**Background**

Companies that run offices want the evening tidy-up done by a machine: cups, cans, paper and small litter picked up from floors, tables and counters. They need a dual-arm mobile cleaning robot that drives itself around and collects things with two hands. It does not sweep or mop. It works indoors on dry, hard floors or thin carpet, with people nearby. Building staff look after it, using ordinary hand tools.

**Goals**

- Carry 1.5 kg in each hand.
- Grip anything from a sheet of paper to a cup 80 mm across.
- Pick up from the floor. Also pick up from above, 400 mm in from the edge of tables 750 mm high and counters 1,100 mm high.
- Drive at 0.7 m/s, climb and stand on a 1:12 ramp, and cross bevelled door sills 13 mm high.
- Work four hours on a charge, drawing 195 W on average, from a 24 V supply that suits the customer's chargers.
- Let staff change the battery or an arm on site.

**Constraints**

- Pass through doorways 800 mm clear.
- With the arms parked, stand no taller than 1,650 mm, so that people see over it.
- Weigh no more than 70 kg, for two people to lift over a step.
- Stay upright on a level floor with both hands loaded and both arms at full stretch in any direction.
- Stop before stairs.
- Emergency stop to IEC 60204-1. When it is struck, or power fails, nothing may drop or roll away.
- Keep fingers out of the drive mechanisms (ISO 13857).
- 50 robots a year, at a middle price: cost matters, but reliability comes first.
- The maker is a small machine builder with its own workshop and assembly. It can call on the usual suppliers of castings, mouldings, sheet metal, machining, printing, profiles, coatings, electronics and drives.

## Design

**From the floor to a counter**

The work heights decide the layout. A hand that picks from above needs 269 mm from wrist joint to fingertips. Upper arm and forearm are 250 and 245 mm, with a 60 mm offset at the elbow, so the full reach from the shoulder is about 770 mm.

A fixed shoulder would be simplest. Even hanging straight down, the arm reaches the floor only from a shoulder 770 mm up or lower. Over a 1,100 mm counter the wrist must be at 1,369 mm, about 600 mm above that, and the two links span only 502 mm. A longer arm could reach both, but it adds load at the shoulder, where even this one takes 16.5 Nm empty at full stretch.

So both arms ride on a lift with 810 mm of travel, which puts the shoulders between 586 and 1,396 mm. The height limit leaves room for a plain fixed column, so I need no telescoping stages. The base is 450 mm square. With the same shoulder position, a 600 mm base would cut the reach past its front edge from about 467 to 392 mm.

**Keeping the drive wheels on the floor**

Two driven wheels and four castors fixed to one plate would lose grip: with the front castors on a 13 mm sill, the drive wheels hang about 7 mm in the air. Each drive wheel therefore shares a rocker with the castor behind it, pivoted 100 mm behind the middle, with stops at 6° for a rising wheel and 5° for a rising castor.

The robot weighs about 605 N, so a 1:12 ramp pulls with 50 N. The hub motors give 2 × 5 Nm / 0.07 m = 143 N, and their brakes hold 2 × 4 / 0.07 = 114 N. The drive wheels carry an estimated 160 N, so the tyres need a friction coefficient of 0.31; rubber on a dry, hard floor gives 0.5 or more.

The rocker has a price. The body rests on pivots well ahead of the rear castors, so it can lean back. A rubber spring over each rear castor arm takes that lean, and a damper on each rocker lets the body down again.

**Staying upright**

The worst forward case is both loaded arms at full stretch. Each puts 27.5 Nm on its shoulder, and the shoulders stand 29 mm ahead of the front castors' contact: 2 × 27.5 + 134 N × 0.029 m = 59 Nm. I estimate 90 Nm holding the robot back. The 8.1 kg battery lies at the rear and gives 24 Nm of that (79 N × 0.305 m), so I add no ballast.

**The lift**

A 16 mm screw with 5 mm lead would turn at 2,400 rpm for 200 mm/s, close to its whirling speed over a metre. A longer lead cures that, but still needs a brake. A 20 mm toothed belt moves 100 mm a turn and needs only 120 rpm. The moving weight of 165 N takes 165 × 0.1 / 2π = 2.6 Nm; the servo is rated at 5 Nm. A 3.2 Nm brake sits on the pulley shaft itself, so once shut it holds the carriage without the short belt from the servo.

The arms' forward moment at the rails is about 80 Nm. Four blocks, 62 mm apart in height, carry roughly 640 N each against a rating of 11.4 kN. Two 12 mm trusses behind the column spread the same moment over foot screws 192 mm apart.

The carriage passes out through slots 4 mm wide, too narrow for a fingertip. For this the carriage plate thins to 2.5 mm, over a length of 5 mm.

**Six joints for each arm**

Bought actuators with motor, gears, brake, encoders and driver in one case keep wiring and development small. The shoulder sets the size. The empty arm at full stretch needs 16.5 Nm, so the 40:1 unit, rated at 9 Nm, cannot hold it for long. The same motor behind 80:1 gives 18 Nm rated and 45 peak, and serves shoulder and elbow. The payload asks an estimated 15 Nm of the elbow and 5.5 Nm of the wrist pitch, which has the 9 Nm unit. Base rotation uses that unit too; its output bearing takes 50 Nm of tilt against about 29. Wrist yaw and roll have 3 Nm units.

At shoulder and elbow the next link grips the joint from both sides: one cheek on the actuator's output, the other on a 20 × 27 × 4 bearing. Three 3 mm pins can carry the 45 Nm peak alone, at 45 / 0.0135 / 3 = 1,110 N each. On 2.8 mm of the cheek that is about 130 MPa, and 6061-T6 yields at about 275. The links are 25 × 30 × 2 mm aluminium tube. At 45 Nm they see about 30 MPa, with the cover screws' holes taken out.

**The hands**

One actuator turns an 18-tooth pinion between two racks, so both fingers move together, 45 mm each. At 0.8 Nm each finger presses with 0.8 / 0.009 / 2 = 44 N, or about 40 after friction. Two rubber pads then hold 1.5 kg at any friction coefficient above 0.19. The pads meet 2 mm before the slides reach their end stops, so the full force reaches a sheet of paper.

**Making fifty a year**

A hundred arms a year do not pay for casting or moulding tools. The arms' drums, yokes and brackets are milled from 6061-T6. Floor plate, deck and shell are laser-cut, and frame and crossbar are sawn from stock slotted profile. Arm covers and fingers are sintered from PA12, which allows hollow shapes with screw bosses at no tooling cost. The column and its cover are the exception, with extrusion dies of their own. That is only 55 m of column a year, but one section gives rail seats, guard lips and screw ports. The castor arms are 4 mm S355, because I estimate up to 290 MPa when a castor hits a floor strip at full speed.

**Power, stop and cables**

A 24 V, 35 Ah lithium iron phosphate battery holds 840 Wh. The stop button stands 1,200 mm up and is pressed downward, so a blow does not push the robot over. It works through a safety relay that cuts power to all 17 drives, and their spring-applied brakes close. The computer has no part in it.

A cable chain follows the carriage. At shoulder and elbow the leads lie in flat spirals about the axis, so they bend and are not twisted.

**Assembly and service**

The running gear and most of the electrics go on the open floor plate and are wired there; then come frame, shell and deck. Column and arms are built on the bench. The column is screwed to the deck rails, and each arm to the crossbar with four M6 screws. The battery slides out at the rear once the service panel, two screws and its plug are off. An arm's power and bus lead unplugs at its foot, and its camera lead at a clip on the crossbar just behind, so neither has to be drawn through the cable chain.

**Check against the brief**

*Payload:* partly met. With the hand level, the shoulder holds 1.5 kg continuously to about 550 mm out. Picking from above, 400 mm in from a table's edge (an estimated 19 Nm against 18), at full stretch (27.5 Nm), or on the wrist yaw with the hand on its side (3.3 against 3), it holds for a short time only. The controller times these holds by the square of the motor's current, and draws the load in or turns the hand off its side before a motor overheats; how long each may last is to be tested.

*Grip:* met for width, 0 to 90 mm. Lifting a flat sheet off a table is to be tested.

*Work heights:* met. A vertical hand reaches the floor with about 20 mm to spare, and reaches about 467 mm past the base at table and counter height.

*Driving:* speed is met at 0.8 m/s. The ramp is met by calculation. Thin carpet is to be tested, as its drag adds to the ramp's 50 N. The sill is to be tested: it asks 5.1° of the rocker going forward and about 5.5° in reverse, where a stop at 5° would let castors lift briefly, so the stop on each rocker's nose stands at 6°. There the tyre and the motor's brake housing reach up through the floor plate, and the wheel's window leaves them about 5 mm at its ends and 3 mm at its side.

*Doorway and height:* met, at 656 mm and, with the lift lowered, 1,477 mm.

*Mass:* met at about 62 kg, though above my 54 kg budget.

*Running time:* 840 / 195 = 4.3 hours when new. Four hours take 780 Wh, so below 93% of its capacity the battery misses them. That asks for a larger one, whose room has to be worked out, or for the buyer's consent to replace it that early, which isn't in yet. The customer's chargers are open too: I must ask for their voltage, plug and current, of which the charging socket takes 10 A. The 195 W average and the aged battery are to be tested.

*Upright:* forward, about 31 Nm to spare. Sideways, about 35 Nm pulls against roughly 80. With both loaded arms behind, only about 19 Nm keeps the nose down before the rubber springs take over; to be tested. With loaded arms stretched out, the robot must creep at 0.1 m/s, on level floors only.

*Stairs:* to be tested. Edge sensors see 450 mm out, and stopping takes about 300 mm. Table edges are missed: the lidar sees chair legs but not those. A depth camera on the column's head must find them; its view past the arms and the way of its lead have to be worked out.

*Stop and power loss:* met in layout, to be tested, but missed for a broken belt. The brakes hold 40 Nm at shoulder and elbow against 27.5 at most, 3.2 Nm on the lift's shaft against 2.6, and 114 N at the wheels against 50 on the ramp. A broken main lift belt would still drop the carriage onto its buffers, and a broken short belt lets it fall until the shaft's brake is shut. A catch on the carriage must grip a rail once it falls faster than the lift drives; its room has to be worked out.

*Fingers:* met at the lift's slots and at its top, missed at the drive wheels. With buffers right under the cap, the carriage would come within 23 mm of the belt case, which can pinch a finger. So the upper buffers stand on posts 90 mm long: 113 mm clears a hand even with their rubber squeezed, and the shoulders still reach 1,396 mm, enough for the counter. At the bottom only 66 mm is left over the column's foot, too little for a hand, so the lift comes down its last 60 mm at 30 mm/s and backs off once something carries 50 N of its weight. A folding elbow can still pinch a hand, so it shuts its last 40° at 20° a second and gives way at 5 Nm above what its load asks, which is 50 N at 100 mm from the axis. The force of lift and elbow and the gripper racks are to be tested. The drive wheels can be reached under the shell's edge, 98 mm up. Each needs a guard on its rocker, as low as the sills allow. But a gap that passes a 13 mm sill also lets a fingertip in, and only 10 mm is free between tyre and drive housing, so the guard's shape and gap have to be worked out.

*Service:* met, with hand tools. The battery slides out behind the service panel, and an arm comes off by four screws and two plugs.

*Price:* not costed; 17 braked drives will dominate it. Reliability isn't shown either: the life of gears, belts and spiral leads has to be worked out and tested.

The carriage plate's 2.5 mm necks and the castor arms go first on the strength tests.

**Open points**

The model that follows has none of these changes yet.

- Needed before release, for safety: carriage catch, wheel guards, table camera.
- Needed for four hours on an aged battery: a larger battery, unless the buyer agrees to replace it early.

design.py (build123d, millimetres) builds the pieces and their assembly, and ends with product, the parts list, where each made piece names the folder of its shop programs. Part 1 of 5:

FILE: design.py
"""Two-arm mobile service robot: differential base on two rockers, belt-driven lift column, two six-axis arms with parallel grippers."""

import math
from contextlib import contextmanager
from dataclasses import dataclass, replace
from functools import cache

from build123d import *


# ---- Base. The robot faces -y; its left is +x.
BASE, BASE_R, SHEET = 450, 18, 2
SKIRT_Z, FLOOR_Z, DECK_Z, PLATE = 98, 108, 270, 4
FLOOR_TOP, DECK_UNDER = FLOOR_Z + PLATE, DECK_Z - PLATE
PROFILE, FRAME_RAIL_L, POST_AT = 20, 310, 140  # frame of 20 x 20 slot-6 profile; its corners are open for the castors
FRAME_AT = BASE / 2 - SHEET - PROFILE / 2
POST_L = DECK_UNDER - FLOOR_TOP - 2 * PROFILE
RING_Z = (FLOOR_TOP + PROFILE / 2, DECK_UNDER - PROFILE / 2)
SHELL_SCREW_AT, SEAM_AT, SEAM_GAP = 148, 203, 1  # the rear and the right side come off as one panel
DECK_RAIL_X, DECK_RAIL_L = 80, 444
DECK_OPENINGS = [(142, 27, 58, 38), (146, 131, 62, 72)]  # x, y, width, depth
SOCKET_AT, SOCKET_PLATE, SOCKET_PLATE_T, SOCKET_CUT = (151, -141), 64, 4, (28, 20)
SIGNAL_AT = (0, 142)  # the socket of the data cable, behind the column
CHARGE_AT, CHARGE_D = (190, 150), 16
SWITCH_Y, SWITCH_Z, SWITCH_KNOB, SWITCH_PLATE = 108, 231, (18, 46), (34, 38, 2)
# The main switch is bolted to a bracket inside the frame, and only its shaft passes under the rail
SWITCH_D, SWITCH_L, SWITCH_FLANGE_T, SWITCH_HOLES, SWITCH_BRACKET_T = 46, 58, 6, 58, 5
SWITCH_FACE = FRAME_AT - PROFILE / 2 - SWITCH_BRACKET_T
PANEL_HOLE = 22.3  # IEC 60947-5-1 mounting hole
CASTOR_X, CASTOR_Y, CASTOR_D, CASTOR_W, CASTOR_TRAIL, CASTOR_HOLE = 187, 185, 80, 32, 24, 10.5
PAN_W, PAN_Y, PAN_Z, PAN_FLANGE = 218, (-218, -80), 48, 20
PAN_WINDOW, PAN_WINDOW_Y = (60, 54), -89  # for the sensors' leads
LIDAR_Y, LIDAR_D, LIDAR_Z = -175, 66, 25  # its turret clears a sill of 13 twice over
LIDAR_BASE, LIDAR_BASE_H, LIDAR_HOLES = 76, 13, 62  # inside the drive housing
# Two edge sensors look ahead and two astern, each with a field of 90 degrees: they see the floor from 80 to 450 out and past the castors
EDGE_X, EDGE_Z, FRONT_CAMERA, SENSOR_HOLE, SENSOR_L = 85, 80, (30, 80), 8, 14
REAR_BRACKET_W, REAR_BRACKET_Y, REAR_BRACKET_Z = 196, (184, 210), 68
WHEEL_D, WHEEL_W, TRACK, WHEEL_BRAKE_D = 140, 42, 210, 64  # the wheels stand far enough in to be hidden by the shell
WHEEL_WINDOW = (76, 140)  # a wheel comes off its pilot inward and drops out
# Each drive wheel shares a rocker with the castor behind it, and so keeps its part of the weight over sills and ramps
CARRIER_X, CARRIER_T, CARRIER_SWING, CARRIER_PAD_R, PIVOT, PIVOT_R = 150, 20, (-6, 5), 20, (100, 74), 13  # swing: nose up, heel up; a sill of 13 asks 5.5 of the nose
CARRIER_STOPS, CARRIER_TAIL, CARRIER_TAIL_Z = ((-12, 12), (123, 131)), (135, 168), 90  # the stops land flat under the floor plate
CARRIER_TAIL_CHAMFER = 5  # the castor's fork swivels past the tail's corners
CORNER_NOTCH = [(136, 125), (166, 125), (225, 166), (225, 225), (152, 225), (152, 190), (136, 172)]  # a rear castor rises here
# A rubber spring over each castor arm takes the body when it leans back, and a damper on each rocker's nose lets it down again
SPRING_AT, SPRING_H, SPRING_BRACKET_T = (18, 162), 20, 8
DAMPER_EYES, DAMPER_D, DAMPER_BODY, DAMPER_ROD, DAMPER_STROKE = ((-108, 98), (-28, 68)), 15, (16, 60), 6, 12  # on the floor plate, on the rocker
EYE_R, EYE_W, EYE_PIN, DAMPER_BLOCK = 6.5, 10, 6, (12, 26, 18)
BUSH_D, BUSH_L, BUSH_FLANGE, BUSH_WALL = 14, 9, 20, 1  # flanged composite bush 12 x 14 x 9
BRACKET_D, BRACKET_BASE, BRACKET_GAP, BEAM_L = 24, 6, CARRIER_T + 2 * BUSH_WALL + 0.2, 360
BATTERY, BATTERY_Y, BATTERY_Z = (232, 155, 110), 143.5, FLOOR_TOP + PROFILE  # slides out astern on two runners, level with the lower rail
BATTERY_GRIP, BATTERY_SOCKET, BATTERY_SOCKET_AT, BATTERY_PLUG_L = (110, 30, 30), (16, 36), (180, 200), 30
RUNNER_X, RUNNER_Y, RUNNER_GUIDE, RUNNER_PLAY = (107, 129), (112, 203), 16, 0.5
# The tray stands upright behind the service panel's right side, where its fuses and plugs are 70 from the opening
TRAY_X, TRAY_Y, TRAY_TOP, TRAY_FOOT, TRAY_NOTCH = -144, (-88, 126), 244, 38, (62, 142)
BOARD, BOARD_AT, BOARD_T, BOARD_LIFT, BOARD_EDGE = (110, 90), (34, 193), 1.6, 6, 5
BOARD_TERMINALS = {"relay": (-37, 34), "converter": (-21, 34), "minus": (-7, 34), "battery": (10, 34), "to contactors": (24, 34), "from contactors": (39, 34),
                   "column": (34, -34), "wheels": (13, -34), "charger": (-6, -34), "brake": (-22, -34), "pack": (-6, -1), "pilot": (-37, 25)}
COLUMN_FUSE_AT, COLUMN_FUSE_PEG = (34, -17), 2.4
# Bought electrics: length, width, height, place, turn; each has an ear for an M4 screw at both ends
FLOOR_UNITS = {"Computer": (84, 104, 58, (-55, -148), 0), "Router": (84, 48, 28, (172, 0), 90), "Converter": (74, 38, 30, (-24, -38), 0), "Safety relay": (74, 24, 70, (50, 14), 90)}
TRAY_UNITS = {"Wheel driver": (84, 62, 32, (-55, 188), 90), "Fuse holder": (60, 30, 26, (108, 196), 90)}
UNITS = FLOOR_UNITS | TRAY_UNITS
CONTACTOR, CONTACTOR_AT, EAR, EAR_T = (40, 38, 52), [(-46, 30), (0, 30)], 12, 3

# ---- Column and lift
FOOT_Z, FOOT_T, FOOT_W, FOOT_Y = DECK_Z + PROFILE, 8, 176, (-40, 180)
COLUMN_W, COLUMN_Z, COLUMN_BACK, COLUMN_LIP, COLUMN_WALL = 108, (FOOT_Z + FOOT_T, 1389), 31, -20, 4
COLUMN_PORTS = [(-30, 23.5), (-10, 19), (10, 19), (30, 23.5)]  # screw ports
COVER_Y, COVER_FLAT, COVER_CORNER, COVER_LIP, COVER_T, COVER_SCREW_X = -56, 54, -48, -33, 2.5, 38
COVER_SLOPE = math.atan((COVER_CORNER - COVER_Y) / (COLUMN_W - COVER_FLAT) * 2)
# A recessed lip on each wall leaves the carriage a slot of 4, which no fingertip enters (ISO 13857)
SLOT_W, GUARD_T, OIL_HOLE, OIL_HOLE_AT = 4, 2, 4.2, (-11, 922)
CAP_T = 8
HEAD_Z, HEAD_W, HEAD_Y, HEAD_ROOM = (COLUMN_Z[1] + CAP_T, 1463), 52, (-54, 14), 32
RAIL_X, RAIL_SEAT, RAIL_Z, RAIL_PITCH = 30, 6, (348, 1388), 60  # size 15 profile rails
BLOCK_H, BLOCK_W, BLOCK_L, BLOCK_HOLES = 28, 34, 61, 26
LIFT_RANGE = (-520, 290)  # at the top, a hand has room between carriage and belt case
PULLEY_Y, PULLEY_Z, IDLER_Z = -22, 1431, 333
BELT_PITCH, BELT_BACK, BELT_LAND, LIFT_TEETH, LIFT_BELT_W, DRIVE_TEETH, DRIVE_BELT_W = 5, 1.6, 0.57, 20, 20, 24, 15  # HTD 5M
LIFT_R, DRIVE_R = (n * BELT_PITCH / math.tau - BELT_LAND for n in (LIFT_TEETH, DRIVE_TEETH))
SERVO_D, SERVO_L, SERVO_Y, SERVO_Z, SERVO_PCD = 72, 56, 57.4, 1441, 56
SERVO_VENTS, SERVO_VENT_D = ((42, 20), (52, 24)), 3.5  # two rings in its end: diameter, holes
SERVO_SHIFT, WASHER_T = 1.25, 1.6  # the servo shifts on its screws to tension the short belt
CASE_X, CASE_BACK, CASE_TOP, CASE_FLOOR, CASE_WALL = -68, 96, 1470, 6, 4
DRIVE_BELT_X, PULLEY_HUB_D = -46, 22
BRAKE_D, BRAKE_L, BRAKE_PCD, BRAKE_CAP_D, BRAKE_CAP_L = 62, 32, 52, 66, 37
SHAFT_D, SHAFT_MID_D, SHAFT_X, SHAFT_SHOULDER, SHAFT_BEARING = 12, 14, (-57, 46), 18, (12, 28, 8)  # 6001 bearings
SEAT_PRESS, JOURNAL_PRESS = 0.02, 0.01  # outer rings sit in N7 bores, inner rings on k5 seats; each has a shoulder behind it
KEYS = {SHAFT_D: (4, 2.5, 1.8), SHAFT_MID_D: (5, 3, 2.3)}  # DIN 6885 A, by seat: key, depth in the shaft, depth in the hub
KEY_L, KEY_X = 14, {DRIVE_BELT_X: SHAFT_D, 0: SHAFT_MID_D, 37: SHAFT_D}
FORK_Z, FORK_W, FORK_GAP, FORK_D, FORK_BASE = (302, 345), 44, 28, 28, 10
BUFFER_X, BUFFER_Y, BUFFER_D, BUFFER_H = 38, -30, 15, 15  # they stop the carriage short of the idler, the cap and the rails' ends
TRUSS_X, TRUSS_T, TRUSS_FOOT, TRUSS_TOP, TRUSS_R = 41, 12, 173, (87, 662), 2
TRUSS_WINDOWS = [[(45, 651), (45, 602), (82, 651)], [(86, 624), (53, 594), (100, 562)], [(45, 586), (45, 514), (93, 554)], [(103, 546), (54, 510), (121, 473)],
                 [(45, 502), (45, 425), (107, 469)], [(123, 463), (55, 421), (141, 385)], [(45, 414), (45, 344), (127, 380)], [(143, 376), (51, 335), (159, 311)]]
RESISTOR, RESISTOR_Z = (56, 84, 96), 432
BOX, BOX_Z, BOX_WALL, BOX_BOARD, BOX_BOARD_Y = (68, 48, 136), 830, 2.5, (60, 120), 69  # junction box behind the column
BOX_NOTCH, BOX_EAR_X, BUSH_HOLE = ((-26, 10), 28), 19, 6.1
# Stop and reset buttons stand on top of a box on the column's back: a blow on them goes down between the wheels
STOP_BOX, STOP_BOX_AT, STOP_Y, RESET_Y, STOP_EAR_T = (68, 82, 64), (-20, 1168), 92, 53, 5
CHAIN_X, CHAIN_Y, CHAIN_Z = -79, (47, 143), (940, 850)  # the cable chain's moving end and fixed end
CHAIN_W, CHAIN_H, CHAIN_SIDE, CHAIN_PITCH, CHAIN_LINKS = 27, 15, 3, 20, 32
CHAIN_END_L, CHAIN_END_T, CHAIN_COMB, CHAIN_PAD_T = 24, 2.5, 12, 10
CHAIN_R = (CHAIN_Y[1] - CHAIN_Y[0]) / 2
CHAIN_TURN = (sum(CHAIN_Z) + math.pi * CHAIN_R - CHAIN_LINKS * CHAIN_PITCH) / 2  # with the lift at the top, 55 of the fixed run stay straight

# ---- Carriage, stub and crossbar
CARRIAGE_Z, CARRIAGE_T, WING_X, BRIDGE_Y = (884, 994), 10, 55, -58
GUARD_GROOVE, GUARD_PLAY, ANCHOR_AT = (48.5, 53.5), 0.5, (-39, 27)  # the column's lips run in two grooves in the plate's back
CARRIAGE_Y, CARRIAGE_MID = RAIL_SEAT - BLOCK_H, sum(CARRIAGE_Z) / 2
BLOCK_Z = (CARRIAGE_MID - 31, CARRIAGE_MID + 31)
LIMIT_X, LIMIT_EARLY, LIMIT_LEAD = -42, 5, 12  # each switch sees the end of a block 5 mm before the buffers
LIMIT_Z = tuple(z + end + way * (BLOCK_L / 2 - LIMIT_EARLY) for z, end, way in zip(BLOCK_Z, LIFT_RANGE, (-1, 1)))
CLAMP_W, CLAMP_L, CLAMP_T, CLAMP_TEETH = 40, 80, 4, 15  # seven teeth of each end of the belt
LIFT_BELT_L = (2 * (PULLEY_Z - IDLER_Z) // BELT_PITCH + LIFT_TEETH - 1) * BELT_PITCH  # whole teeth; the clamp's middle gap stays empty
CELL, CROSSBAR_L, CROSSBAR_TOP, STUB_L, END_CAP_T = 30, 650, 1010, 132, 3
STUB_Z, STUB_FRONT = CROSSBAR_TOP - 2 * CELL, BRIDGE_Y - CARRIAGE_T - STUB_L
ARM_X, ARM_Y = 239, -170
CAMERA_PLUG_AT, CAMERA_PLUG_Z = (-30, 48), (-14, 8)  # from the arm's foot; the camera's lead parts here when an arm comes off
# Grooves: opening, lip, width inside, depth of the upright sides, depth, core hole
SLOT_6, SLOT_8 = (6.2, 1.8, 11, 3.3, 6.5, 4.2), (8.2, 2.2, 16.5, 4.5, 9, 6.8)

# ---- Arm. Each link's pieces are built about its joint: x is the pitch axis, -y is forward.
BIG, LONG, SMALL = (57, 50), (57, 54), (56, 46)  # actuators: diameter, length to the output flange
# From the base to the gripper: kind, size, rated and peak N m, degrees a second. The long one is the large one's motor behind 80:1 in place of 40:1.
# Each has a spring-applied brake on its rotor. The gripper's driver limits its current: 0.8 and 1.6 N m give 40 and 80 N at each finger.
ACTUATORS = [("Large", BIG, 9, 27, 180), *[("Long", LONG, 18, 45, 110)] * 2, ("Large", BIG, 9, 27, 220), *[("Small", SMALL, 3, 7, 220)] * 2, ("Small", SMALL, 0.8, 1.6, 640)]
FLANGE_D, FLANGE_PCD, FLANGE_PROUD, PILOT_D, DOWEL_D, FRONT_PCD, REAR_PCD = 35, 27, 1, 12, 3, 50, 38
# The long actuator has screws of class 10.9 and pins at both ends: six M4 on its output hold 60 N m by friction, eight M3 on its back 80, and either set of pins takes the peak alone
LONG_SCREW, LONG_REAR_PCD, LONG_REAR_PIN, PIN_L, PIN_PLAY = 4, 48, 5, 2.8, 0.02
PLUG, PLUG_FROM_BACK, PLUG_DEEP, PLUG_PROUD = (14, 7), 8, 6, 3
FEED_TURN, PORT, PORT_TURN = -60, (10, 3), 200  # the large actuator's second socket; the small one's service port in its rear edge
LEAD_BORE, LEAD_X, LEAD_Y, LEAD_Z = 16, -45.7, 17.5, (56, 194)  # shoulder and elbow are plugged from behind, so their leads leave on the axis
# There the leads lie in a flat spiral, from a hub on the plug to a cap on the far cheek. It winds from 365 to 580 degrees, so they bend and are never wrung
LOOP_L, LOOP_R, LOOP_LEADS, LOOP_TURNS = 150, (12, 24.5), ((4, -36.2), (3, -39.7)), (15, 40)  # leads: diameter and plane; turns: the cap's outlet at shoulder and elbow
LEAD_CAP_X, LEAD_CAP_WALL, LEAD_CAP_MOUTH, HUB_NECK, HUB_END, HUB_INLET, HUB_OUTLET = -43, 1.5, 27, 15, -49.5, -25, -85
ARM_FOOT, ARM_FOOT_SEAT, ARM_FOOT_SCREW = (168, 62, 12), 1, 66
SHOULDER_Y, SHOULDER_Z, SHOULDER_BASE, SHOULDER_BASE_T = -20, 35, (-32, 28), 6
UPPER_L, FORE_L, ELBOW_OFFSET, WRIST_L, ROLL_L, HAND_L = 250, 245, 60, 74, 35, 160
DRUM_R, DRUM_X, DRUM_WALL, DRUM_PLAY = 32, 28, 3, 0.3
CHEEK_X, FAR_CHEEK_X, CHEEK_R, CHEEK_TOP, CHEEK_CHAMFER, JOINT_BEARING = (29, 34), (-34, -28.5), 28, 38, 2, (20, 27, 4)  # 6704 bearing
SEAT_SLIDE, SEAT_FLOAT = 0.01, 0.5  # the actuator locates the joint; the 6704's outer ring slides in an H7 bore, clear of its floor
CHEEK_PIN, CHEEK_PIN_FIT, SHOULDER_PINS, ELBOW_PINS = (3, 10), 0.02, ((-9, 35), (9, 35)), ((-12, 46), (-12, 74))  # ISO 2338, tight in the yoke
TUBE, TUBE_WALL, SPIGOT_L, SPIGOT_PLAY, SPIGOT_R = (25, 30), 2, 30, 0.4, 2  # drawn tube, bonded on with epoxy, which fills the play
UPPER_TUBE, FORE_TUBE = (42, 210), (-207, -20)
ELBOW_R, ELBOW_ROOT_Y, ELBOW_ROOT_H, ELBOW_CAP_X, ELBOW_CAP_TIP, ELBOW_LUG = 33, 16, 44, 42, (63, 17), (41, 10, 4)
WRIST_R, WRIST_X, WRIST_CAP_D, WRIST_CAP_X, WRIST_BOSS, WRIST_BOSS_TURNS = 31, 24, 52, 29.5, 8, (140, 220)
PITCH_DISC_R, PITCH_ARM_Y, PITCH_RING_Z, RING_R, RING_HOLE = 21, (-42, -26), (36, 42), 29.5, 36.5
YAW_PLATE_Z, YAW_PLATE_W, YAW_RING_T = (29, 35), 38, 5
# White covers: place along the link, width, depth, chamfer
UPPER_ROWS = [(27, 57, 55, 2), (59, 49, 49, 5), (91, 45, 45, 7), (123, 44, 44, 8), (155, 46, 45, 8), (187, 51, 49, 7), (218, 58, 55, 4)]
FORE_ROWS = [(-217, 52, 52, 4), (-168, 51, 47, 6), (-119, 51, 46, 7), (-70, 52, 47, 7), (-21, 53, 48, 7)]
SKIN, UPPER_SEAM, FORE_SEAM, LIP_W = 2, -12, -13, 36
# The wrist's actuator is plugged by its second socket, inside the forearm, so a parked arm rests on neither plug nor leads; they cross under the tube
WRIST_LEAD_Y, WRIST_LEAD_DROP, WRIST_LEAD_ROOM = -201, 19.5, 3
CUP_D, CUP_Y, CUP_FLOOR, CUP_FLANGE = 62, (-54, -6), 2.5, (68, 48, 7)
GRIP_PLATE, GRIP_RAIL_Z, GRIP_RAIL_L, GRIP_BLOCK_L, GRIP_BLOCK_H, GRIP_BLOCK_X, GRIP_TRAVEL = (100, 60, 6), 24.5, 86, 40, 10, 26, 45  # size 9 rails, long blocks
GRIP_FACE = CUP_Y[0] - GRIP_PLATE[2]
GRIP_OVERTRAVEL = 2  # the pads meet this far before the blocks reach their inner lugs
GRIP_RAIL_X, GRIP_BLOCK_PITCH = GRIP_BLOCK_X - (GRIP_TRAVEL + GRIP_OVERTRAVEL) / 2, (16, 15)
GRIP_BAR_X, GRIP_BAR_W, GRIP_BAR_Z = 28, 9, (37, 41)  # the bar over the plate carries the camera
CAMERA_D, CAMERA_L, CAMERA_LENS, CAMERA_TILT, CAMERA_WALL = 8, 14, (-88, 37), 30, 1.5  # it looks down between the fingertips from above their path
GRIP_COVER, GRIP_COVER_POST, GRIP_COVER_POST_D, GRIP_COVER_PLAY = (68, 23, 2), 26, 10, 0.6
MODULE, PINION_TEETH, PINION_W, PINION_HEX, BACKLASH = 1, 18, 8, 8, 0.1
PINION_R, PINION_Y = MODULE * PINION_TEETH / 2, GRIP_FACE - 1
RACK_X, RACK_BACK, SLIDER_T, SLIDER_END, SLIDER_TOP = (-7, 52), 14, 6, 63, 34
SLIDER_Y = GRIP_FACE - GRIP_BLOCK_H
FINGER_Y, FINGER_BASE, FINGER_TIP, PAD = SLIDER_Y - SLIDER_T, (17, 60), (6, 12), (34, 2)
INSERT = (4, 6)  # knurled brass, M3
PAD_SCREW_AT = 10  # from the fingertip; it holds the steel plate that the pad is bonded to
FINGER_X, GRIP_CLOSED = GRIP_TRAVEL + PAD[1], 3 * math.pi * MODULE  # the fingers stand three teeth short of fully open

# Arms: side, place on the crossbar, and the angles of the six joints as they stand
ARMS = [("left", ARM_X, (5, 51, 57, 14, 3, 0)), ("right", -ARM_X, (7, 48, 57, 18, 3, 0))]
# With the elbow shut the wrist's drum lies on the shoulder, and there an arm is parked.
JOINT_RANGES = [(-150, 150), (0, 200), (0, 180), (-90, 90), (-90, 90), (-120, 120)]

# ---- Screws: pitch, clearance hole, cap head, counterbore, key. All that go into metal are set with medium thread locker.
# Cap screws are of class 12.9, countersunk and button screws of class 10.9.
METRIC = {2: (0.4, 2.4, 3.8, 4.3, 1.5), 2.5: (0.45, 2.9, 4.5, 5, 2), 3: (0.5, 3.4, 5.5, 6, 2.5), 4: (0.7, 4.5, 7, 7.5, 3), 5: (0.8, 5.5, 8.5, 9.5, 4), 6: (1, 6.6, 10, 11, 5), 8: (1.25, 9, 13, 14, 6)}
CAP, FLAT, BUTTON, HEX, TAPPING = "ISO4762", "ISO10642", "ISO7380", "ISO4017", "TAPPING"
KINDS = {CAP: "Cap screw", FLAT: "Countersunk screw", BUTTON: "Button screw", HEX: "Hexagon screw", TAPPING: "Tapping screw"}
WAYS = {"+X": (1, 0, 0), "-X": (-1, 0, 0), "+Y": (0, 1, 0), "-Y": (0, -1, 0), "+Z": (0, 0, 1), "-Z": (0, 0, -1)}
CUT, HERE = Mode.SUBTRACT, Location()


# ---------------------------------------------------------------- features
def on(way, level, points=((0, 0),), turn=0):
    """Places on the face that looks this way at that level, z out of it; the points are the other two coordinates."""
    k = "XYZ".index(way[1])
    return [Plane((*p[:k], level, *p[k:]), (0, 1, 0) if k == 0 else (1, 0, 0), WAYS[way]).location * Rot(0, 0, turn) for p in points]


def grid(first, second):
    return [(a, b) for a in first for b in second]


def both(size, middle=0):
    return middle - size, middle + size


def ring(pcd, angles, centre=(0, 0)):
    return [(centre[0] + pcd / 2 * math.cos(math.radians(a)), centre[1] + pcd / 2 * math.sin(math.radians(a))) for a in angles]


def across_y(y):
    """The sketch plane (x, z) at y; it extrudes toward -y."""
    return Plane.XZ.offset(-y)


def block(xs, ys, zs, mode=Mode.ADD):
    with Locations((min(xs), min(ys), min(zs))):
        Box(abs(xs[1] - xs[0]), abs(ys[1] - ys[0]), abs(zs[1] - zs[0]), align=Align.MIN, mode=mode)


def barrel(axis, ends, d, centres=((0, 0),), mode=Mode.ADD):
    with Locations(*on("+" + axis, sum(ends) / 2, centres)):
        Cylinder(d / 2, abs(ends[1] - ends[0]), mode=mode)


def turned(profile, places=(HERE,), mode=Mode.ADD):
    """Revolves (radius, z) points about the z of each place."""
    face = Face(Wire.make_polygon([(r, 0, z) for r, z in profile]))
    solid = Solid.revolve(face, 360, Axis.Z)
    add([solid.moved(place) for place in places], mode=mode)


def bore(places, d, depth, lead=0.0):
    """Flat-bottomed holes, with a lead-in chamfer if one is given."""
    mouth = [(d / 2 + lead, 0), (d / 2, -lead)] if lead else [(d / 2, 0)]
    turned([(0, 0), *mouth, (d / 2, -depth), (0, -depth)], places, CUT)


def tapped(places, d, depth):
    """Blind threads, drilled three pitches deeper."""
    core, deep = round(d - METRIC[d][0] + 0.01, 1) / 2, depth + 3 * METRIC[d][0]
    turned([(0, 0), (d / 2, 0), (d / 2, -depth), (core, -depth), (core, -deep), (0, -deep - 0.6 * core)], places, CUT)


def reamed(places, d, depth):
    """Blind seats for pins, drilled 1.5 deeper."""
    core = round(d - 0.3, 1) / 2
    turned([(0, 0), (d / 2, 0), (d / 2, -depth), (core, -depth), (core, -depth - 1.5), (0, -depth - 1.5 - 0.6 * core)], places, CUT)


def wrapped(circles):
    """The outline that a band takes round circles (u, v, r), given anticlockwise."""
    touches = []
    for (u0, v0, r0), (u1, v1, r1) in zip(circles, circles[1:] + circles[:1]):
        touches.append(math.atan2(v1 - v0, u1 - u0) - math.acos((r0 - r1) / math.hypot(u1 - u0, v1 - v0)))
    edges, point = [], lambda c, a: (c[0] + c[2] * math.cos(a), c[1] + c[2] * math.sin(a))
    for k, circle in enumerate(circles):
        start, end = touches[k - 1], touches[k]
        if circle[2]:
            edges.append(Edge.make_three_point_arc(point(circle, start), point(circle, start + (end - start) % math.tau / 2), point(circle, end)))
        edges.append(Edge.make_line(point(circle, end), point(circles[(k + 1) % len(circles)], end)))
    return Face(Wire(edges))


def outline(points, mode=Mode.ADD):
    if sum(a[0] * b[1] - b[0] * a[1] for a, b in zip(points, points[1:] + points[:1])) < 0:
        points = points[::-1]
    Polygon(*points, align=None, mode=mode)


def corners(sketch, *points):
    return [sketch.vertices().sort_by_distance((*p, 0))[0] for p in points]


def rim(part, axis, end):
    """The outer edges of the part's last (-1) or first (0) face along the axis."""
    return [edge for face in part.faces().filter_by(axis).group_by(axis)[end] for edge in face.outer_wire().edges()]


def thread(place, d, depth, male=False):
    return {"male": male, "d": d, "pitch": METRIC.get(d, [1.5])[0], "from": tuple(place.position), "to": tuple((place * Pos(0, 0, -depth)).position)}


@dataclass
class Screws:
    """A pattern of like screws. Seats lie on the clamped piece's outer face; grip reaches from there to the threaded piece."""

    kind: str
    d: float
    length: float
    seats: list
    grip: float
    sunk: float = 0

    @property
    def name(self):
        return f"{KINDS[self.kind]} {'' if self.kind == TAPPING else 'M'}{self.d}x{self.length}"

    @property
    def mouths(self):
        return [seat * Pos(0, 0, -self.grip) for seat in self.seats]

    @property
    def reach(self):
        return self.length + self.sunk - self.grip

    def clear(self, above=0):
        """Cuts the clearance holes, with their countersinks or counterbores."""
        hole, head = (self.d + 0.3, 2 * self.d + 0.4) if self.kind == TAPPING else (METRIC[self.d][1], METRIC[self.d][3])
        if self.kind == FLAT:
            mouth = [(1.12 * self.d, 0), (hole / 2, hole / 2 - 1.12 * self.d)]
        else:
            mouth = [(head / 2, above), (head / 2, -self.sunk), (hole / 2, -self.sunk)] if self.sunk or above else [(hole / 2, 0)]
        turned([(0, above), *mouth, (hole / 2, -self.grip), (0, -self.grip)], self.seats, CUT)

    def tap(self, through=None):
        """Cuts the threads, blind or through a wall of that thickness."""
        if self.kind == TAPPING:
            bore(self.mouths, round(0.8 * self.d, 1), self.reach + 1)
        elif through:
            bore(self.mouths, self.d, through)
        else:
            tapped(self.mouths, self.d, math.ceil(self.reach + 1.5 * METRIC[self.d][0]))

    def threads(self, depth):
        return [thread(mouth, self.d, depth) for mouth in self.mouths]


def placed(frame, places):
    return [frame * place for place in places]


# ---------------------------------------------------------------- screw patterns: base
SIDES = [Rot(0, 0, a) for a in (0, 90, 180, 270)]
POSTS = [tuple((side * Pos(x, -FRAME_AT)).position)[:2] for side in SIDES for x in both(POST_AT)]
FLOOR_SCREWS = Screws(FLAT, 5, 35, on("-Z", FLOOR_Z, POSTS), PLATE + PROFILE)
DECK_SCREWS = Screws(FLAT, 5, 35, on("+Z", DECK_Z, POSTS), PLATE + PROFILE)
DECK_RAIL_SCREWS = Screws(CAP, 5, 22, on("+Z", FOOT_Z, grid(both(DECK_RAIL_X), both(FRAME_AT))), PROFILE + PLATE, 8)
SHELL_SCREWS, PANEL_SCREWS = (Screws(BUTTON, 4, 8, [side * seat for side in sides for seat in on("-Y", -BASE / 2, grid(both(SHELL_SCREW_AT), RING_Z))], SHEET) for sides in (SIDES[:2], SIDES[2:]))
PAN_SCREWS = Screws(BUTTON, 4, 6, on("-Z", FLOOR_Z - SHEET, grid(both(PAN_W / 2 + 12), (PAN_Y[0] + 26, PAN_Y[1] - 16))), SHEET)
LIDAR_SCREWS = Screws(BUTTON, 3, 8, on("-Z", PAN_Z, grid(both(LIDAR_HOLES / 2), both(LIDAR_HOLES / 2, LIDAR_Y))), SHEET)
REAR_BRACKET_SCREWS = Screws(BUTTON, 4, 6, on("-Z", FLOOR_Z - SHEET, grid(both(50), [REAR_BRACKET_Y[0] + 8])), SHEET)
WHEEL_AXLE = (0, WHEEL_D / 2)
HUB_SCREWS = Screws(CAP, 5, 30, on("-X", -CARRIER_T / 2, ring(30, (45, 135, 225, 315), WHEEL_AXLE)), CARRIER_T)
CASTOR_ARM_SCREWS = Screws(CAP, 5, 16, on("+Z", FLOOR_TOP, grid([0], (CARRIER_TAIL[0] + 8, CARRIER_TAIL[1] - 8))), PLATE)
BRACKET_SCREWS = Screws(CAP, 6, 45, on("+Z", BATTERY_Z + SPRING_BRACKET_T, grid(both((FORK_W + BRACKET_GAP) / 4), PIVOT[:1])), SPRING_BRACKET_T + PROFILE + PLATE)
BEAM_SCREWS = replace(BRACKET_SCREWS, seats=[Pos(x) * seat for x in both(CARRIER_X) for seat in BRACKET_SCREWS.seats])
DAMPER_BLOCK_SCREWS = Screws(CAP, 4, 12, on("+Z", FLOOR_TOP, grid([0], both(8, DAMPER_EYES[0][0]))), PLATE)
DAMPER_BLOCK_PLACES = [Pos(side * (CARRIER_X + (CARRIER_T - DAMPER_BLOCK[0]) / 2)) for side in (1, -1)]
DAMPER_L = math.dist(*DAMPER_EYES)
RUNNER_MID, RUNNER_GUIDE_X = sum(RUNNER_Y) / 2, BATTERY[0] / 2 + RUNNER_PLAY
RUNNER_SCREWS = Screws(BUTTON, 5, 12, on("-Z", FLOOR_Z, grid(both(sum(RUNNER_X) / 2), both(28, RUNNER_MID))), PLATE)
BATTERY_SCREWS = Screws(BUTTON, 5, 12, on("+Y", RUNNER_Y[1] + EAR_T, grid(both((RUNNER_GUIDE_X + RUNNER_X[1]) / 2), [BATTERY_Z + RUNNER_GUIDE / 2])), EAR_T)
BATTERY_PLUG_PLACE = on("-X", -BATTERY[0] / 2, [BATTERY_SOCKET_AT])[0]
OTHER_RUNNER = Pos(0, RUNNER_MID) * Rot(0, 0, 180) * Pos(0, -RUNNER_MID)
TRAY_SCREWS = Screws(BUTTON, 4, 8, on("-Z", FLOOR_Z, grid([TRAY_X - TRAY_FOOT + 10], (TRAY_Y[0] + 14, TRAY_NOTCH[0] - 14))), PLATE)
BOARD_HOLES = grid(both(BOARD[0] / 2 - BOARD_EDGE), both(BOARD[1] / 2 - BOARD_EDGE))
BOARD_PLACE = on("-X", TRAY_X - BOARD_LIFT, [BOARD_AT], 180)[0]
BOARD_SCREWS = Screws(BUTTON, 3, 12, placed(BOARD_PLACE, on("+Z", BOARD_T, BOARD_HOLES)), BOARD_LIFT + BOARD_T)
UNIT_PLACES = {name: on(*(("+Z", FLOOR_TOP) if name in FLOOR_UNITS else ("-X", TRAY_X)), [at], turn)[0] for name, (*_, at, turn) in UNITS.items()}
CONTACTOR_PLACES = on("+Z", FLOOR_TOP, CONTACTOR_AT, 90)


def ears(length):
    return on("+Z", EAR_T, grid(both((length + EAR) / 2), [0]))


def unit_screws(units):
    return [seat for name, size in units.items() for seat in placed(UNIT_PLACES[name], ears(size[0]))]


TRAY_UNIT_SCREWS = Screws(BUTTON, 4, 8, unit_screws(TRAY_UNITS), EAR_T)
FLOOR_UNIT_SCREWS = Screws(BUTTON, 4, 8, unit_screws(FLOOR_UNITS) + [seat for place in CONTACTOR_PLACES for seat in placed(place, ears(CONTACTOR[0]))], EAR_T)
SOCKET_SCREWS = Screws(FLAT, 3, 8, on("+Z", DECK_Z + SOCKET_PLATE_T, grid(both(24, SOCKET_AT[0]), both(24, SOCKET_AT[1]))), SOCKET_PLATE_T)
SWITCH_PLACE, SOCKET_PLACE, SIGNAL_PLACE = on("+X", BASE / 2, [(SWITCH_Y, SWITCH_Z)])[0], Pos(*SOCKET_AT, DECK_Z + SOCKET_PLATE_T), Pos(*SIGNAL_AT, DECK_Z)
SWITCH_SCREWS = Screws(CAP, 5, 10, on("-X", SWITCH_FACE - SWITCH_FLANGE_T, grid(both(SWITCH_HOLES / 2, SWITCH_Y), [SWITCH_Z])), SWITCH_FLANGE_T)
SWITCH_BRACKET_SCREWS = Screws(BUTTON, 4, 10, on("-X", SWITCH_FACE, grid(both(25, SWITCH_Y), RING_Z[1:])), SWITCH_BRACKET_T)
SWITCH_PLATE_SCREW = Screws(BUTTON, 4, 10, on("+X", BASE / 2 + SWITCH_PLATE[2], [(SWITCH_Y, SWITCH_Z - 16.5)]), SWITCH_PLATE[2] + SHEET)

# ---- column
FOOT_SCREWS = Screws(BUTTON, 5, 14, on("+Z", COLUMN_Z[0], grid(both(DECK_RAIL_X), (-26, 70, 166))), FOOT_T)
COLUMN_FOOT_SCREWS = Screws(CAP, 6, 25, on("-Z", FOOT_Z, COLUMN_PORTS), FOOT_T)
COLUMN_CAP_SCREWS = Screws(FLAT, 6, 25, on("+Z", HEAD_Z[0], COLUMN_PORTS[::3]), CAP_T)
TRUSS_BACK_SCREWS = Screws(CAP, 4, 12, on("-Y", RAIL_SEAT, grid(both(TRUSS_X), (320, 420, 508, 594))), COLUMN_BACK - RAIL_SEAT, COLUMN_BACK - RAIL_SEAT - COLUMN_WALL)
TRUSS_FOOT_SCREWS = Screws(CAP, 5, 16, on("-Z", FOOT_Z, grid(both(TRUSS_X), (70, 140))), FOOT_T)
RAIL_HOLES = [sum(RAIL_Z) / 2 + k * RAIL_PITCH for k in range(-8, 9)]
RAIL_SCREWS = Screws(CAP, 4, 16, on("-Y", RAIL_SEAT - 15, grid(both(RAIL_X), RAIL_HOLES)), 15, 5.3)
LIMIT_SCREWS = Screws(FLAT, 3, 10, on("-Y", RAIL_SEAT - 3.5, grid([LIMIT_X], LIMIT_Z)), 3.5)
TENSION_SCREWS = Screws(HEX, 5, 20, on("-Z", FOOT_Z, grid(both(8), [PULLEY_Y])), FORK_Z[0] - FOOT_Z)  # a spanner reaches them between foot and deck
AXLE_HALF = FORK_W / 2 + 0.1
AXLE_SCREWS = [Screws(BUTTON, 5, 12, on(way, z * (AXLE_HALF + 1.5)), 1.5) for way, z in (("+Z", 1), ("-Z", -1))]  # along the axle
POST_SCREWS = Screws(CAP, 4, 16, on("-Z", FOOT_Z, grid(both(BUFFER_X), [BUFFER_Y])), FOOT_T)
LONG_POST_SCREWS = Screws(FLAT, 4, 16, on("+Z", HEAD_Z[0], grid(both(BUFFER_X), [BUFFER_Y])), CAP_T)
COVER_FACETS = [Pos(side * COVER_SCREW_X, COVER_Y + (COVER_SCREW_X - COVER_FLAT / 2) * math.tan(COVER_SLOPE)) * Rot(0, 0, side * math.degrees(COVER_SLOPE)) for side in (1, -1)]
COVER_SCREWS = Screws(FLAT, 3, 10, [facet * seat for facet in COVER_FACETS for seat in on("-Y", 0, grid([0], (FOOT_Z + FOOT_T / 2 + 0.5, HEAD_Z[0] - CAP_T / 2 - 0.5)))], COVER_T)
HEAD_SCREWS = Screws(FLAT, 4, 16, on("-Z", COLUMN_Z[1], grid(both(21), (-32, -12))), CAP_T)
HEAD_LID_SCREWS = Screws(FLAT, 2.5, 8, on("-Y", COVER_Y, grid(both(21), (HEAD_Z[0] + 6, HEAD_Z[1] - 19))), SHEET)
PULLEY_RING = ring(BRAKE_PCD, (45, 135, 225, 315), (PULLEY_Y, PULLEY_Z))
CASE_SCREWS = Screws(FLAT, 4, 12, on("-X", -HEAD_W / 2 - CASE_FLOOR, PULLEY_RING), CASE_FLOOR)
BRAKE_SCREWS = Screws(CAP, 4, 25, on("+X", HEAD_W / 2 + BRAKE_L, PULLEY_RING), BRAKE_L, 13)
BRAKE_CAP_SCREW = Screws(CAP, 3, 8, on("+X", HEAD_W / 2 + BRAKE_CAP_L, [(PULLEY_Y, PULLEY_Z)]), BRAKE_CAP_L - BRAKE_L, 3)
SERVO_HOLES = ring(SERVO_PCD, (37, 157, 217, 337), (SERVO_Y, SERVO_Z))  # the key passes between the belt's runs
SERVO_SCREWS = Screws(BUTTON, 4, 12, on("-X", -HEAD_W / 2 - CASE_FLOOR - WASHER_T, SERVO_HOLES), CASE_FLOOR + WASHER_T)
CASE_LID_SCREWS = Screws(FLAT, 2.5, 8, on("-X", CASE_X - SHEET, grid((COVER_Y + 5, CASE_BACK - 5), (HEAD_Z[0] + 5, CASE_TOP - 5))), SHEET)
PULLEY_END_SCREWS = Screws(BUTTON, 5, 12, on("-X", SHAFT_X[0] - 1.7, [(PULLEY_Y, PULLEY_Z), (SERVO_Y, SERVO_Z)]), 1.7)
RESISTOR_SCREWS = Screws(BUTTON, 4, 8, on("+Y", COLUMN_BACK + EAR_T, grid([19], both((RESISTOR[2] + EAR) / 2, RESISTOR_Z))), EAR_T)
BOX_SCREWS = Screws(BUTTON, 4, 8, on("+Y", COLUMN_BACK + EAR_T, grid([BOX_EAR_X], both((BOX[2] + EAR) / 2, BOX_Z))), EAR_T)
STOP_BOX_SCREWS = Screws(BUTTON, 4, 10, on("+Y", COLUMN_BACK + STOP_EAR_T, grid(both(20, STOP_BOX_AT[0]), both((STOP_BOX[2] + EAR) / 2, STOP_BOX_AT[1]))[1:]), STOP_EAR_T)
STOP_PLACE, RESET_PLACE = on("+Z", STOP_BOX_AT[1] + STOP_BOX[2] / 2, grid(STOP_BOX_AT[:1], (STOP_Y, RESET_Y)))
CHAIN_ENDS = [Pos(CHAIN_X, y, z) for y, z in zip(CHAIN_Y, CHAIN_Z)]
CHAIN_SCREWS = Screws(FLAT, 3, 8, on("+Y", CHAIN_END_T - CHAIN_H / 2, grid(both(5.5), [CHAIN_END_L / 2 + 1])), CHAIN_END_T)
LIMIT_HOLES, BOX_PORTS = [(LIMIT_X, LIMIT_Z[0] + LIMIT_LEAD), (LIMIT_X, LIMIT_Z[1] - LIMIT_LEAD)], [(-20, BOX_Z + 29), (-20, BOX_Z + 38)]
BOX_BOARD_HOLES = grid(both(BOX_BOARD[0] / 2 - 4), both(BOX_BOARD[1] / 2 - 4))
BOX_TERMINALS = {"deck": (-14, -22), "arms": (3, -24.5), "servo": (-10, 29), "brake": (8, 20), "resistor": (10, 0), "switches": (-10, 0),
                 "deck data": (0, -41), "arm data": (0, -51), "deck stop": (0, 41), "stop": (0, 51)}
BOX_BOARD_SCREWS = Screws(TAPPING, 2.2, 6.5, placed(Pos(0, 0, BOX_Z), on("-Y", BOX_BOARD_Y - BOARD_T, BOX_BOARD_HOLES)), BOARD_T)

# ---- carriage
BLOCK_SCREWS = Screws(CAP, 4, 10, on("-Y", CARRIAGE_Y - CARRIAGE_T, [p for x, z in grid(both(RAIL_X), BLOCK_Z) for p in grid(both(BLOCK_HOLES / 2, x), both(BLOCK_HOLES / 2, z))]), CARRIAGE_T, 4.5)
BELT_FRONT = PULLEY_Y - LIFT_R - BELT_BACK
CLAMP_SCREWS = Screws(FLAT, 4, 20, on("-Y", BELT_FRONT - CLAMP_T, grid(both(14), (*BLOCK_Z, CARRIAGE_MID))), CARRIAGE_Y - CARRIAGE_T - BELT_FRONT + CLAMP_T)
WING_SCREWS = Screws(CAP, 5, 20, on("+Y", CARRIAGE_Y, grid(both(WING_X + CARRIAGE_T / 2), both(37, CARRIAGE_MID))), CARRIAGE_T)
BRIDGE_SCREWS = Screws(CAP, 4, 16, on("-Y", BRIDGE_Y - CARRIAGE_T, grid(both(WING_X + CARRIAGE_T / 2), (*both(46, CARRIAGE_MID), *both(27, CARRIAGE_MID), CARRIAGE_MID))), CARRIAGE_T, 4.5)
STUB_SCREWS = Screws(FLAT, 8, 30, on("+Y", BRIDGE_Y, grid(both(CELL / 2), both(CELL / 2, STUB_Z))), CARRIAGE_T)
ANCHOR_SCREWS = Screws(CAP, 4, 16, on("-X", -WING_X - CARRIAGE_T - 8, grid(ANCHOR_AT[:1], both(ANCHOR_AT[1], CARRIAGE_MID))), 8)
CROSSBAR_SCREWS = Screws(CAP, 6, 25, on("+Z", CROSSBAR_TOP, grid(both(CELL / 2), both(CELL / 2, ARM_Y))), CELL, SLOT_8[4] + 3.5)

# ---- arm: an actuator's place has its origin on the output flange and z out of it; its x points to the side socket
FLANGE_HOLES, DOWEL_AT = ring(FLANGE_PCD, range(0, 360, 60)), ring(FLANGE_PCD, [90])
FRONT_HOLES, REAR_HOLES = ring(FRONT_PCD, (60, 120, 240, 300)), ring(REAR_PCD, (45, 135, 225, 315))
LONG_PINS, LONG_REAR_HOLES, LONG_REAR_PINS = ring(FLANGE_PCD, (90, 210, 330)), ring(LONG_REAR_PCD, [22.5 + 45 * k for k in range(8)]), ring(LONG_REAR_PCD, (90, 270))
J1 = on("+Z", ARM_FOOT[2] - ARM_FOOT_SEAT + BIG[1], turn=120)[0]
J2 = on("+X", CHEEK_X[0], [(SHOULDER_Y, SHOULDER_Z)])[0]
J3 = on("+X", CHEEK_X[0], [(0, UPPER_L)])[0]
J4 = on("-X", -CHEEK_X[0], [(-FORE_L, ELBOW_OFFSET)], 90)[0]
J5 = on("-Z", PITCH_RING_Z[1] - FLANGE_PROUD, [(0, -WRIST_L)], 210)[0]
J6 = on("-Y", -ROLL_L, turn=210)[0]
J7 = on("-Y", CUP_Y[0] - FLANGE_PROUD, turn=180)[0]
# The same flanges, seen from the link that each one turns
OUT_1, OUT_2, OUT_4 = HERE, on("+X", CHEEK_X[0])[0], on("-X", -CHEEK_X[0])[0]
OUT_5, OUT_6 = on("-Z", PITCH_RING_Z[1] - FLANGE_PROUD)[0], on("-Y", 0)[0]


def flange_screws(flange, grip, kind=FLAT):
    return Screws(kind, 3, 2 * round((grip + 5) / 2) if grip < 8 else 16 if grip > 9 else 14, placed(flange, on("+Z", grip, FLANGE_HOLES)), grip)


def front_screws(place, grip):
    return Screws(FLAT, 3, 10, placed(place, on("+Z", grip - FLANGE_PROUD, FRONT_HOLES)), grip)


def rear_screws(place, size, grip):
    return Screws(FLAT, 3, 8 if grip < 8 else 16, placed(place, on("-Z", -size[1] - grip, LONG_REAR_HOLES if size == LONG else REAR_HOLES)), grip)


def tube_screws(ends):
    """Two screws from each side hold a tube on each spigot while the epoxy cures, and stay in; places along z."""
    return Screws(BUTTON, 4, 10, [seat for way, x in (("+X", 1), ("-X", -1)) for seat in on(way, x * TUBE[0] / 2, [(0, z) for end, inward in zip(ends, (1, -1)) for z in (end + 6 * inward, end + 24 * inward)])], TUBE_WALL)


CHEEK_T, HUB_RECESS = CHEEK_X[1] - CHEEK_X[0], 2
ARM_FOOT_SCREWS = Screws(FLAT, 6, 20, on("+Z", ARM_FOOT[2], grid(both(ARM_FOOT_SCREW), both(CELL / 2))), ARM_FOOT[2])
J1_CASE, J2_CASE, J3_CASE, J4_CASE = rear_screws(J1, BIG, ARM_FOOT[2] - ARM_FOOT_SEAT), rear_screws(J2, LONG, DRUM_WALL), rear_screws(J3, LONG, DRUM_WALL), rear_screws(J4, BIG, DRUM_WALL)
J5_CASE, J6_CASE, J7_CASE = front_screws(J5, PITCH_RING_Z[1] - PITCH_RING_Z[0]), front_screws(J6, YAW_RING_T), front_screws(J7, GRIP_PLATE[2])
J1_OUT, J4_OUT = flange_screws(OUT_1, SHOULDER_BASE_T), flange_screws(OUT_4, CHEEK_T)
J2_OUT, J3_OUT = (Screws(kind, LONG_SCREW, grip + 7, placed(OUT_2, on("+Z", grip, FLANGE_HOLES)), grip) for kind, grip in ((BUTTON, CHEEK_T - HUB_RECESS), (FLAT, CHEEK_T)))
J5_OUT, J6_OUT, J7_OUT = flange_screws(OUT_5, PITCH_RING_Z[1] - FLANGE_PROUD - YAW_PLATE_Z[0]), flange_screws(OUT_6, CUP_FLOOR - CUP_Y[1]), flange_screws(J7, 4)
FAR_CHEEK_T = FAR_CHEEK_X[1] - FAR_CHEEK_X[0]
SHOULDER_CHEEK_SCREWS = Screws(FLAT, 4, 14, on("-X", FAR_CHEEK_X[0], grid(both(17), [33])), FAR_CHEEK_T)
ELBOW_CHEEK_SCREWS = Screws(FLAT, 4, 14, on("-X", FAR_CHEEK_X[0], [(7, ELBOW_OFFSET - 13), (7, ELBOW_OFFSET + 13), (-12, ELBOW_OFFSET)]), FAR_CHEEK_T)
LEAD_CAP_SCREWS = Screws(CAP, 2.5, 10, on("-X", LEAD_CAP_X, [(17.5, 26.5), (-3, 31)]), FAR_CHEEK_X[0] - LEAD_CAP_X, 4)

FORE = Pos(0, 0, ELBOW_OFFSET) * Rot(-90, 0, 0)  # the forearm's tube and covers are built along z, like the upper arm's
UPPER_TUBE_SCREWS, FORE_TUBE_SCREWS = tube_screws(UPPER_TUBE), tube_screws(FORE_TUBE)
COVER_ROWS_Z, COVER_PAD = (76, 171), 4
SEAM_BOSSES = grid(both(16.5), COVER_ROWS_Z) + grid(both(21), [46])
UPPER_COVER_SCREWS = Screws(CAP, 2, 8, on("-Y", -TUBE[1] / 2 - COVER_PAD, [*grid([0], COVER_ROWS_Z), *grid(both(4), [96])]), COVER_PAD)
ELBOW_COVER_SCREWS = Screws(CAP, 2, 12, on("-Y", -TUBE[1] / 2 - COVER_PAD, grid(both(4), [185])), COVER_PAD + TUBE_WALL)
SEAM_SCREWS = Screws(TAPPING, 2.2, 9.5, on("-Y", UPPER_SEAM - 3, SEAM_BOSSES), 3)
FORE_TOP_SCREWS = Screws(CAP, 2, 8, on("-Y", -TUBE[1] / 2 - COVER_PAD, grid([0], (-165, -62))), COVER_PAD)
FORE_UNDER_SCREWS = Screws(CAP, 2, 8, on("+Y", TUBE[1] / 2 + COVER_PAD, grid([0], (-165, -62))), COVER_PAD)
ELBOW_CAP_SCREW = Screws(CAP, 2.5, 10, on("+X", ELBOW_CAP_X, [(0, 22)]), ELBOW_CAP_X - CHEEK_X[1], 3)
WRIST_CAP_SCREW = Screws(FLAT, 2.5, 8, on("+X", WRIST_CAP_X, [(-FORE_L, ELBOW_OFFSET - 6)]), WRIST_CAP_X - WRIST_X)
WRIST_CAP_PEG = [(-FORE_L, ELBOW_OFFSET + 8)]
CUP_SCREWS = Screws(FLAT, 3, 12, on("-Y", GRIP_FACE, grid(both(30), both(14))), GRIP_PLATE[2])
HALVES = [HERE, Rot(0, 180, 0)]  # the two fingers, with their rails and racks
GRIP_RAIL_HOLES = [GRIP_RAIL_X + x for x in (-24, -4, 16, 36)]
GRIP_RAIL_SCREWS = Screws(CAP, 3, 8, [half * seat for half in HALVES for seat in on("-Y", GRIP_FACE - 6.5, grid(GRIP_RAIL_HOLES, [GRIP_RAIL_Z]))], 6.5, 3.5)
SLIDER_SCREWS = Screws(CAP, 3, 5, on("-Y", FINGER_Y, grid(both(GRIP_BLOCK_PITCH[0] / 2, GRIP_BLOCK_X), both(GRIP_BLOCK_PITCH[1] / 2, GRIP_RAIL_Z))), SLIDER_T, 3.5)
FINGER_SCREWS = Screws(CAP, 3, 12, on("+Y", SLIDER_Y, grid([52], (17, 25.5))), SLIDER_T)
PAD_SCREW = Screws(BUTTON, 2.5, 8, on("+X", FINGER_X + 8, [(PAD_SCREW_AT - HAND_L, 0)]), 8 - SHEET)
PINION_SCREW = Screws(BUTTON, 4, 8, on("-Y", PINION_Y - PINION_W - 1), 1.3)
GRIP_COVER_Y = FINGER_Y - GRIP_COVER_PLAY - GRIP_COVER[2]
GRIP_COVER_SCREWS = Screws(CAP, 3, 20, on("-Y", GRIP_COVER_Y, grid(both(GRIP_COVER_POST), [0])), GRIP_FACE - GRIP_COVER_Y, 4)
GRIP_BAR_Y = GRIP_FACE + GRIP_PLATE[2] / 2
GRIP_BAR_SCREWS = Screws(FLAT, 3, 16, on("+Z", GRIP_BAR_Z[1], grid(both(GRIP_BAR_X), [GRIP_BAR_Y])), GRIP_BAR_Z[1] - GRIP_PLATE[1] / 2)
CAMERA_PLACE = Pos(0, *CAMERA_LENS) * Rot(90 + CAMERA_TILT, 0, 0)  # z is the way it looks


# ---------------------------------------------------------------- arm
def flange_holes(flange, screws):
    """What an actuator's output asks of the piece on it: pilot, six screws, and a dowel, or the long one's three pins in reamed holes."""
    inward, long = flange * Rot(180, 0, 0), screws.d == LONG_SCREW
    bore([inward], PILOT_D, screws.grip)
    bore(placed(flange, on("-Z", 0, LONG_PINS if long else DOWEL_AT)), DOWEL_D if long else DOWEL_D + 0.1, screws.grip)
    screws.clear()


def drum_room(place, size, screws):
    """The room for an actuator that is screwed to a drum's end wall."""
    bore([place * Pos(0, 0, -FLANGE_PROUD)], size[0] + DRUM_PLAY, size[1] - FLANGE_PROUD, 0.5)
    screws.clear()
    if size == LONG:
        bore(placed(place, on("+Z", -size[1], LONG_REAR_PINS)), LONG_REAR_PIN, screws.grip)


def plug_notch(place, size):
    with BuildSketch(place * Pos(size[0] / 2 + 5, 0, -size[1] - 4)) as notch:
        RectangleRounded(19, PLUG[0] + 3, 3.5)
    extrude(notch.sketch, 4 + PLUG_FROM_BACK + PLUG[1] / 2 + 2, mode=CUT)


def bearing_spigot(centre):
    """Hollow, for the plug and its leads."""
    r, width = (JOINT_BEARING[0] + JOURNAL_PRESS) / 2, JOINT_BEARING[2]
    turned([(0, 0), (11, 0), (11, 0.5), (r, 0.5), (r, width), (r - 0.5, width + 0.5), (0, width + 0.5)], on("-X", -DRUM_X, [centre]))
    bore(on("-X", -DRUM_X - width - 0.5, [centre]), LEAD_BORE, width + 0.5 + DRUM_WALL, 0.5)


def spigot(start, way, screws, frame=HERE):
    """The rectangular end that a link's tube goes over, with a lead-in at its tip; its corners clear those of the tube."""
    width, depth = (size - 2 * TUBE_WALL - SPIGOT_PLAY for size in TUBE)
    with BuildPart(mode=Mode.PRIVATE) as end:
        with BuildSketch(Plane.YZ):
            outline([(y * s, start + way * z) for s in (1, -1) for y, z in [(depth / 2, 0), (depth / 2, SPIGOT_L - 1), (depth / 2 - 1, SPIGOT_L)][::s]])
        extrude(amount=width / 2, both=True)
        with BuildSketch(Plane.XY.offset(start)):
            RectangleRounded(width, depth, SPIGOT_R)
        extrude(amount=way * SPIGOT_L, mode=Mode.INTERSECT)
    add(end.part.moved(frame))
    bore([frame * mouth for mouth in screws.mouths if mouth.position.X > 0 and abs(mouth.position.Z - start) < SPIGOT_L], screws.d, TUBE[0] - 2 * TUBE_WALL)


def make_arm_foot():
    with BuildPart() as foot:
        with BuildSketch():
            RectangleRounded(*ARM_FOOT[:2], 3)
        extrude(amount=ARM_FOOT[2])
        chamfer(rim(foot, Axis.Z, -1), 0.8)
        bore(on("+Z", ARM_FOOT[2]), BIG[0] + DRUM_PLAY, ARM_FOOT_SEAT)
        J1_CASE.clear()
        ARM_FOOT_SCREWS.clear()
    return foot.part


def make_shoulder_drum():
    front, rear = SHOULDER_BASE
    with BuildPart() as drum:
        with BuildSketch(Plane.YZ) as side:
            with Locations((SHOULDER_Y, SHOULDER_Z)):
                Circle(DRUM_R, align=Align.CENTER)
            outline([(front, 0), (rear, 0), (rear, SHOULDER_BASE_T), (SHOULDER_Y, SHOULDER_BASE_T), (SHOULDER_Y, SHOULDER_Z), (front, SHOULDER_Z)])
            fillet(corners(side, (front, 5.3), (SHOULDER_Y + 13.5, SHOULDER_BASE_T)), 3.2)
        extrude(amount=DRUM_X, both=True)
        bearing_spigot((SHOULDER_Y, SHOULDER_Z))
        drum_room(J2, LONG, J2_CASE)
        with BuildSketch(Plane.XY.offset(SHOULDER_BASE_T)):  # lets the driver down to the base screws
            RectangleRounded(40, 40, 9)
        extrude(amount=2 * DRUM_R, mode=CUT)
        with BuildSketch(Plane.XY.offset(SHOULDER_Z + 14)):  # vent in the brow
            with Locations((-5, SHOULDER_Y - 15)):
                RectangleRounded(26, 12, 3.2)
        extrude(amount=DRUM_R, mode=CUT)
        flange_holes(OUT_1, J1_OUT)
    return drum.part


def shoulder_cheek_outline():
    return wrapped([(0, 0, CHEEK_R), (19, CHEEK_TOP - 4, 4), (-19, CHEEK_TOP - 4, 4)])


def elbow_cheek_outline():
    top, front = ELBOW_OFFSET + ELBOW_ROOT_H / 2, FORE_TUBE[1]
    return wrapped([(0, 0, ELBOW_R), (ELBOW_ROOT_Y - 10, top - 10, 10), (front + 4, top - 4, 4)])


def pin_seats(points):
    """The far cheek's two pins hold its bearing on the actuator's axis."""
    reamed(on("-X", FAR_CHEEK_X[1], points), CHEEK_PIN[0] - CHEEK_PIN_FIT, CHEEK_PIN[1] / 2 + 0.5)


def make_shoulder_yoke():
    """The driven cheek, the bridge over the drum and the spigot of the upper arm, in one."""
    with BuildPart() as yoke:
        with BuildSketch(Plane.YZ.offset(CHEEK_X[0])):
            add(shoulder_cheek_outline())
        extrude(amount=CHEEK_T)
        chamfer(rim(yoke, Axis.X, -1), CHEEK_CHAMFER)
        with BuildSketch(Plane.YZ.offset(FAR_CHEEK_X[1])):
            add(shoulder_cheek_outline())
            Circle(DRUM_R + 1, mode=CUT)
            with Locations((0, 25)):
                Rectangle(2 * CHEEK_R, 20, align=(Align.CENTER, Align.MAX), mode=CUT)
        extrude(amount=CHEEK_X[0] - FAR_CHEEK_X[1])
        block(both(19), both(TUBE[1] / 2), (CHEEK_TOP, UPPER_TUBE[0]))
        spigot(UPPER_TUBE[0], 1, UPPER_TUBE_SCREWS)
        bore(on("+X", CHEEK_X[1]), 38, HUB_RECESS, 0.8)
        flange_holes(OUT_2, J2_OUT)
        SHOULDER_CHEEK_SCREWS.tap()
        pin_seats(SHOULDER_PINS)
    return yoke.part


def far_cheek(shape, screws, pins, turn):
    _, outside, width = JOINT_BEARING
    with BuildPart() as cheek:
        with BuildSketch(Plane.YZ.offset(FAR_CHEEK_X[0])):
            add(shape)
        extrude(amount=FAR_CHEEK_T)
        chamfer(rim(cheek, Axis.X, 0), 0.4)
        bore(on("+X", FAR_CHEEK_X[1]), outside + SEAT_SLIDE, width + SEAT_FLOAT, 0.3)
        bore(on("+X", FAR_CHEEK_X[1]), outside - 2, FAR_CHEEK_T)
        bore(on("+X", FAR_CHEEK_X[1], pins), CHEEK_PIN[0] + CHEEK_PIN_FIT, FAR_CHEEK_T)
        bore(placed(Rot(turn, 0, 0), LEAD_CAP_SCREWS.mouths), LEAD_CAP_SCREWS.d, FAR_CHEEK_T)
        screws.clear()
    return cheek.part


def make_shoulder_cheek():
    return far_cheek(shoulder_cheek_outline(), SHOULDER_CHEEK_SCREWS, SHOULDER_PINS, LOOP_TURNS[0])


def make_elbow_cheek():
    return far_cheek(elbow_cheek_outline(), ELBOW_CHEEK_SCREWS, ELBOW_PINS, LOOP_TURNS[1])
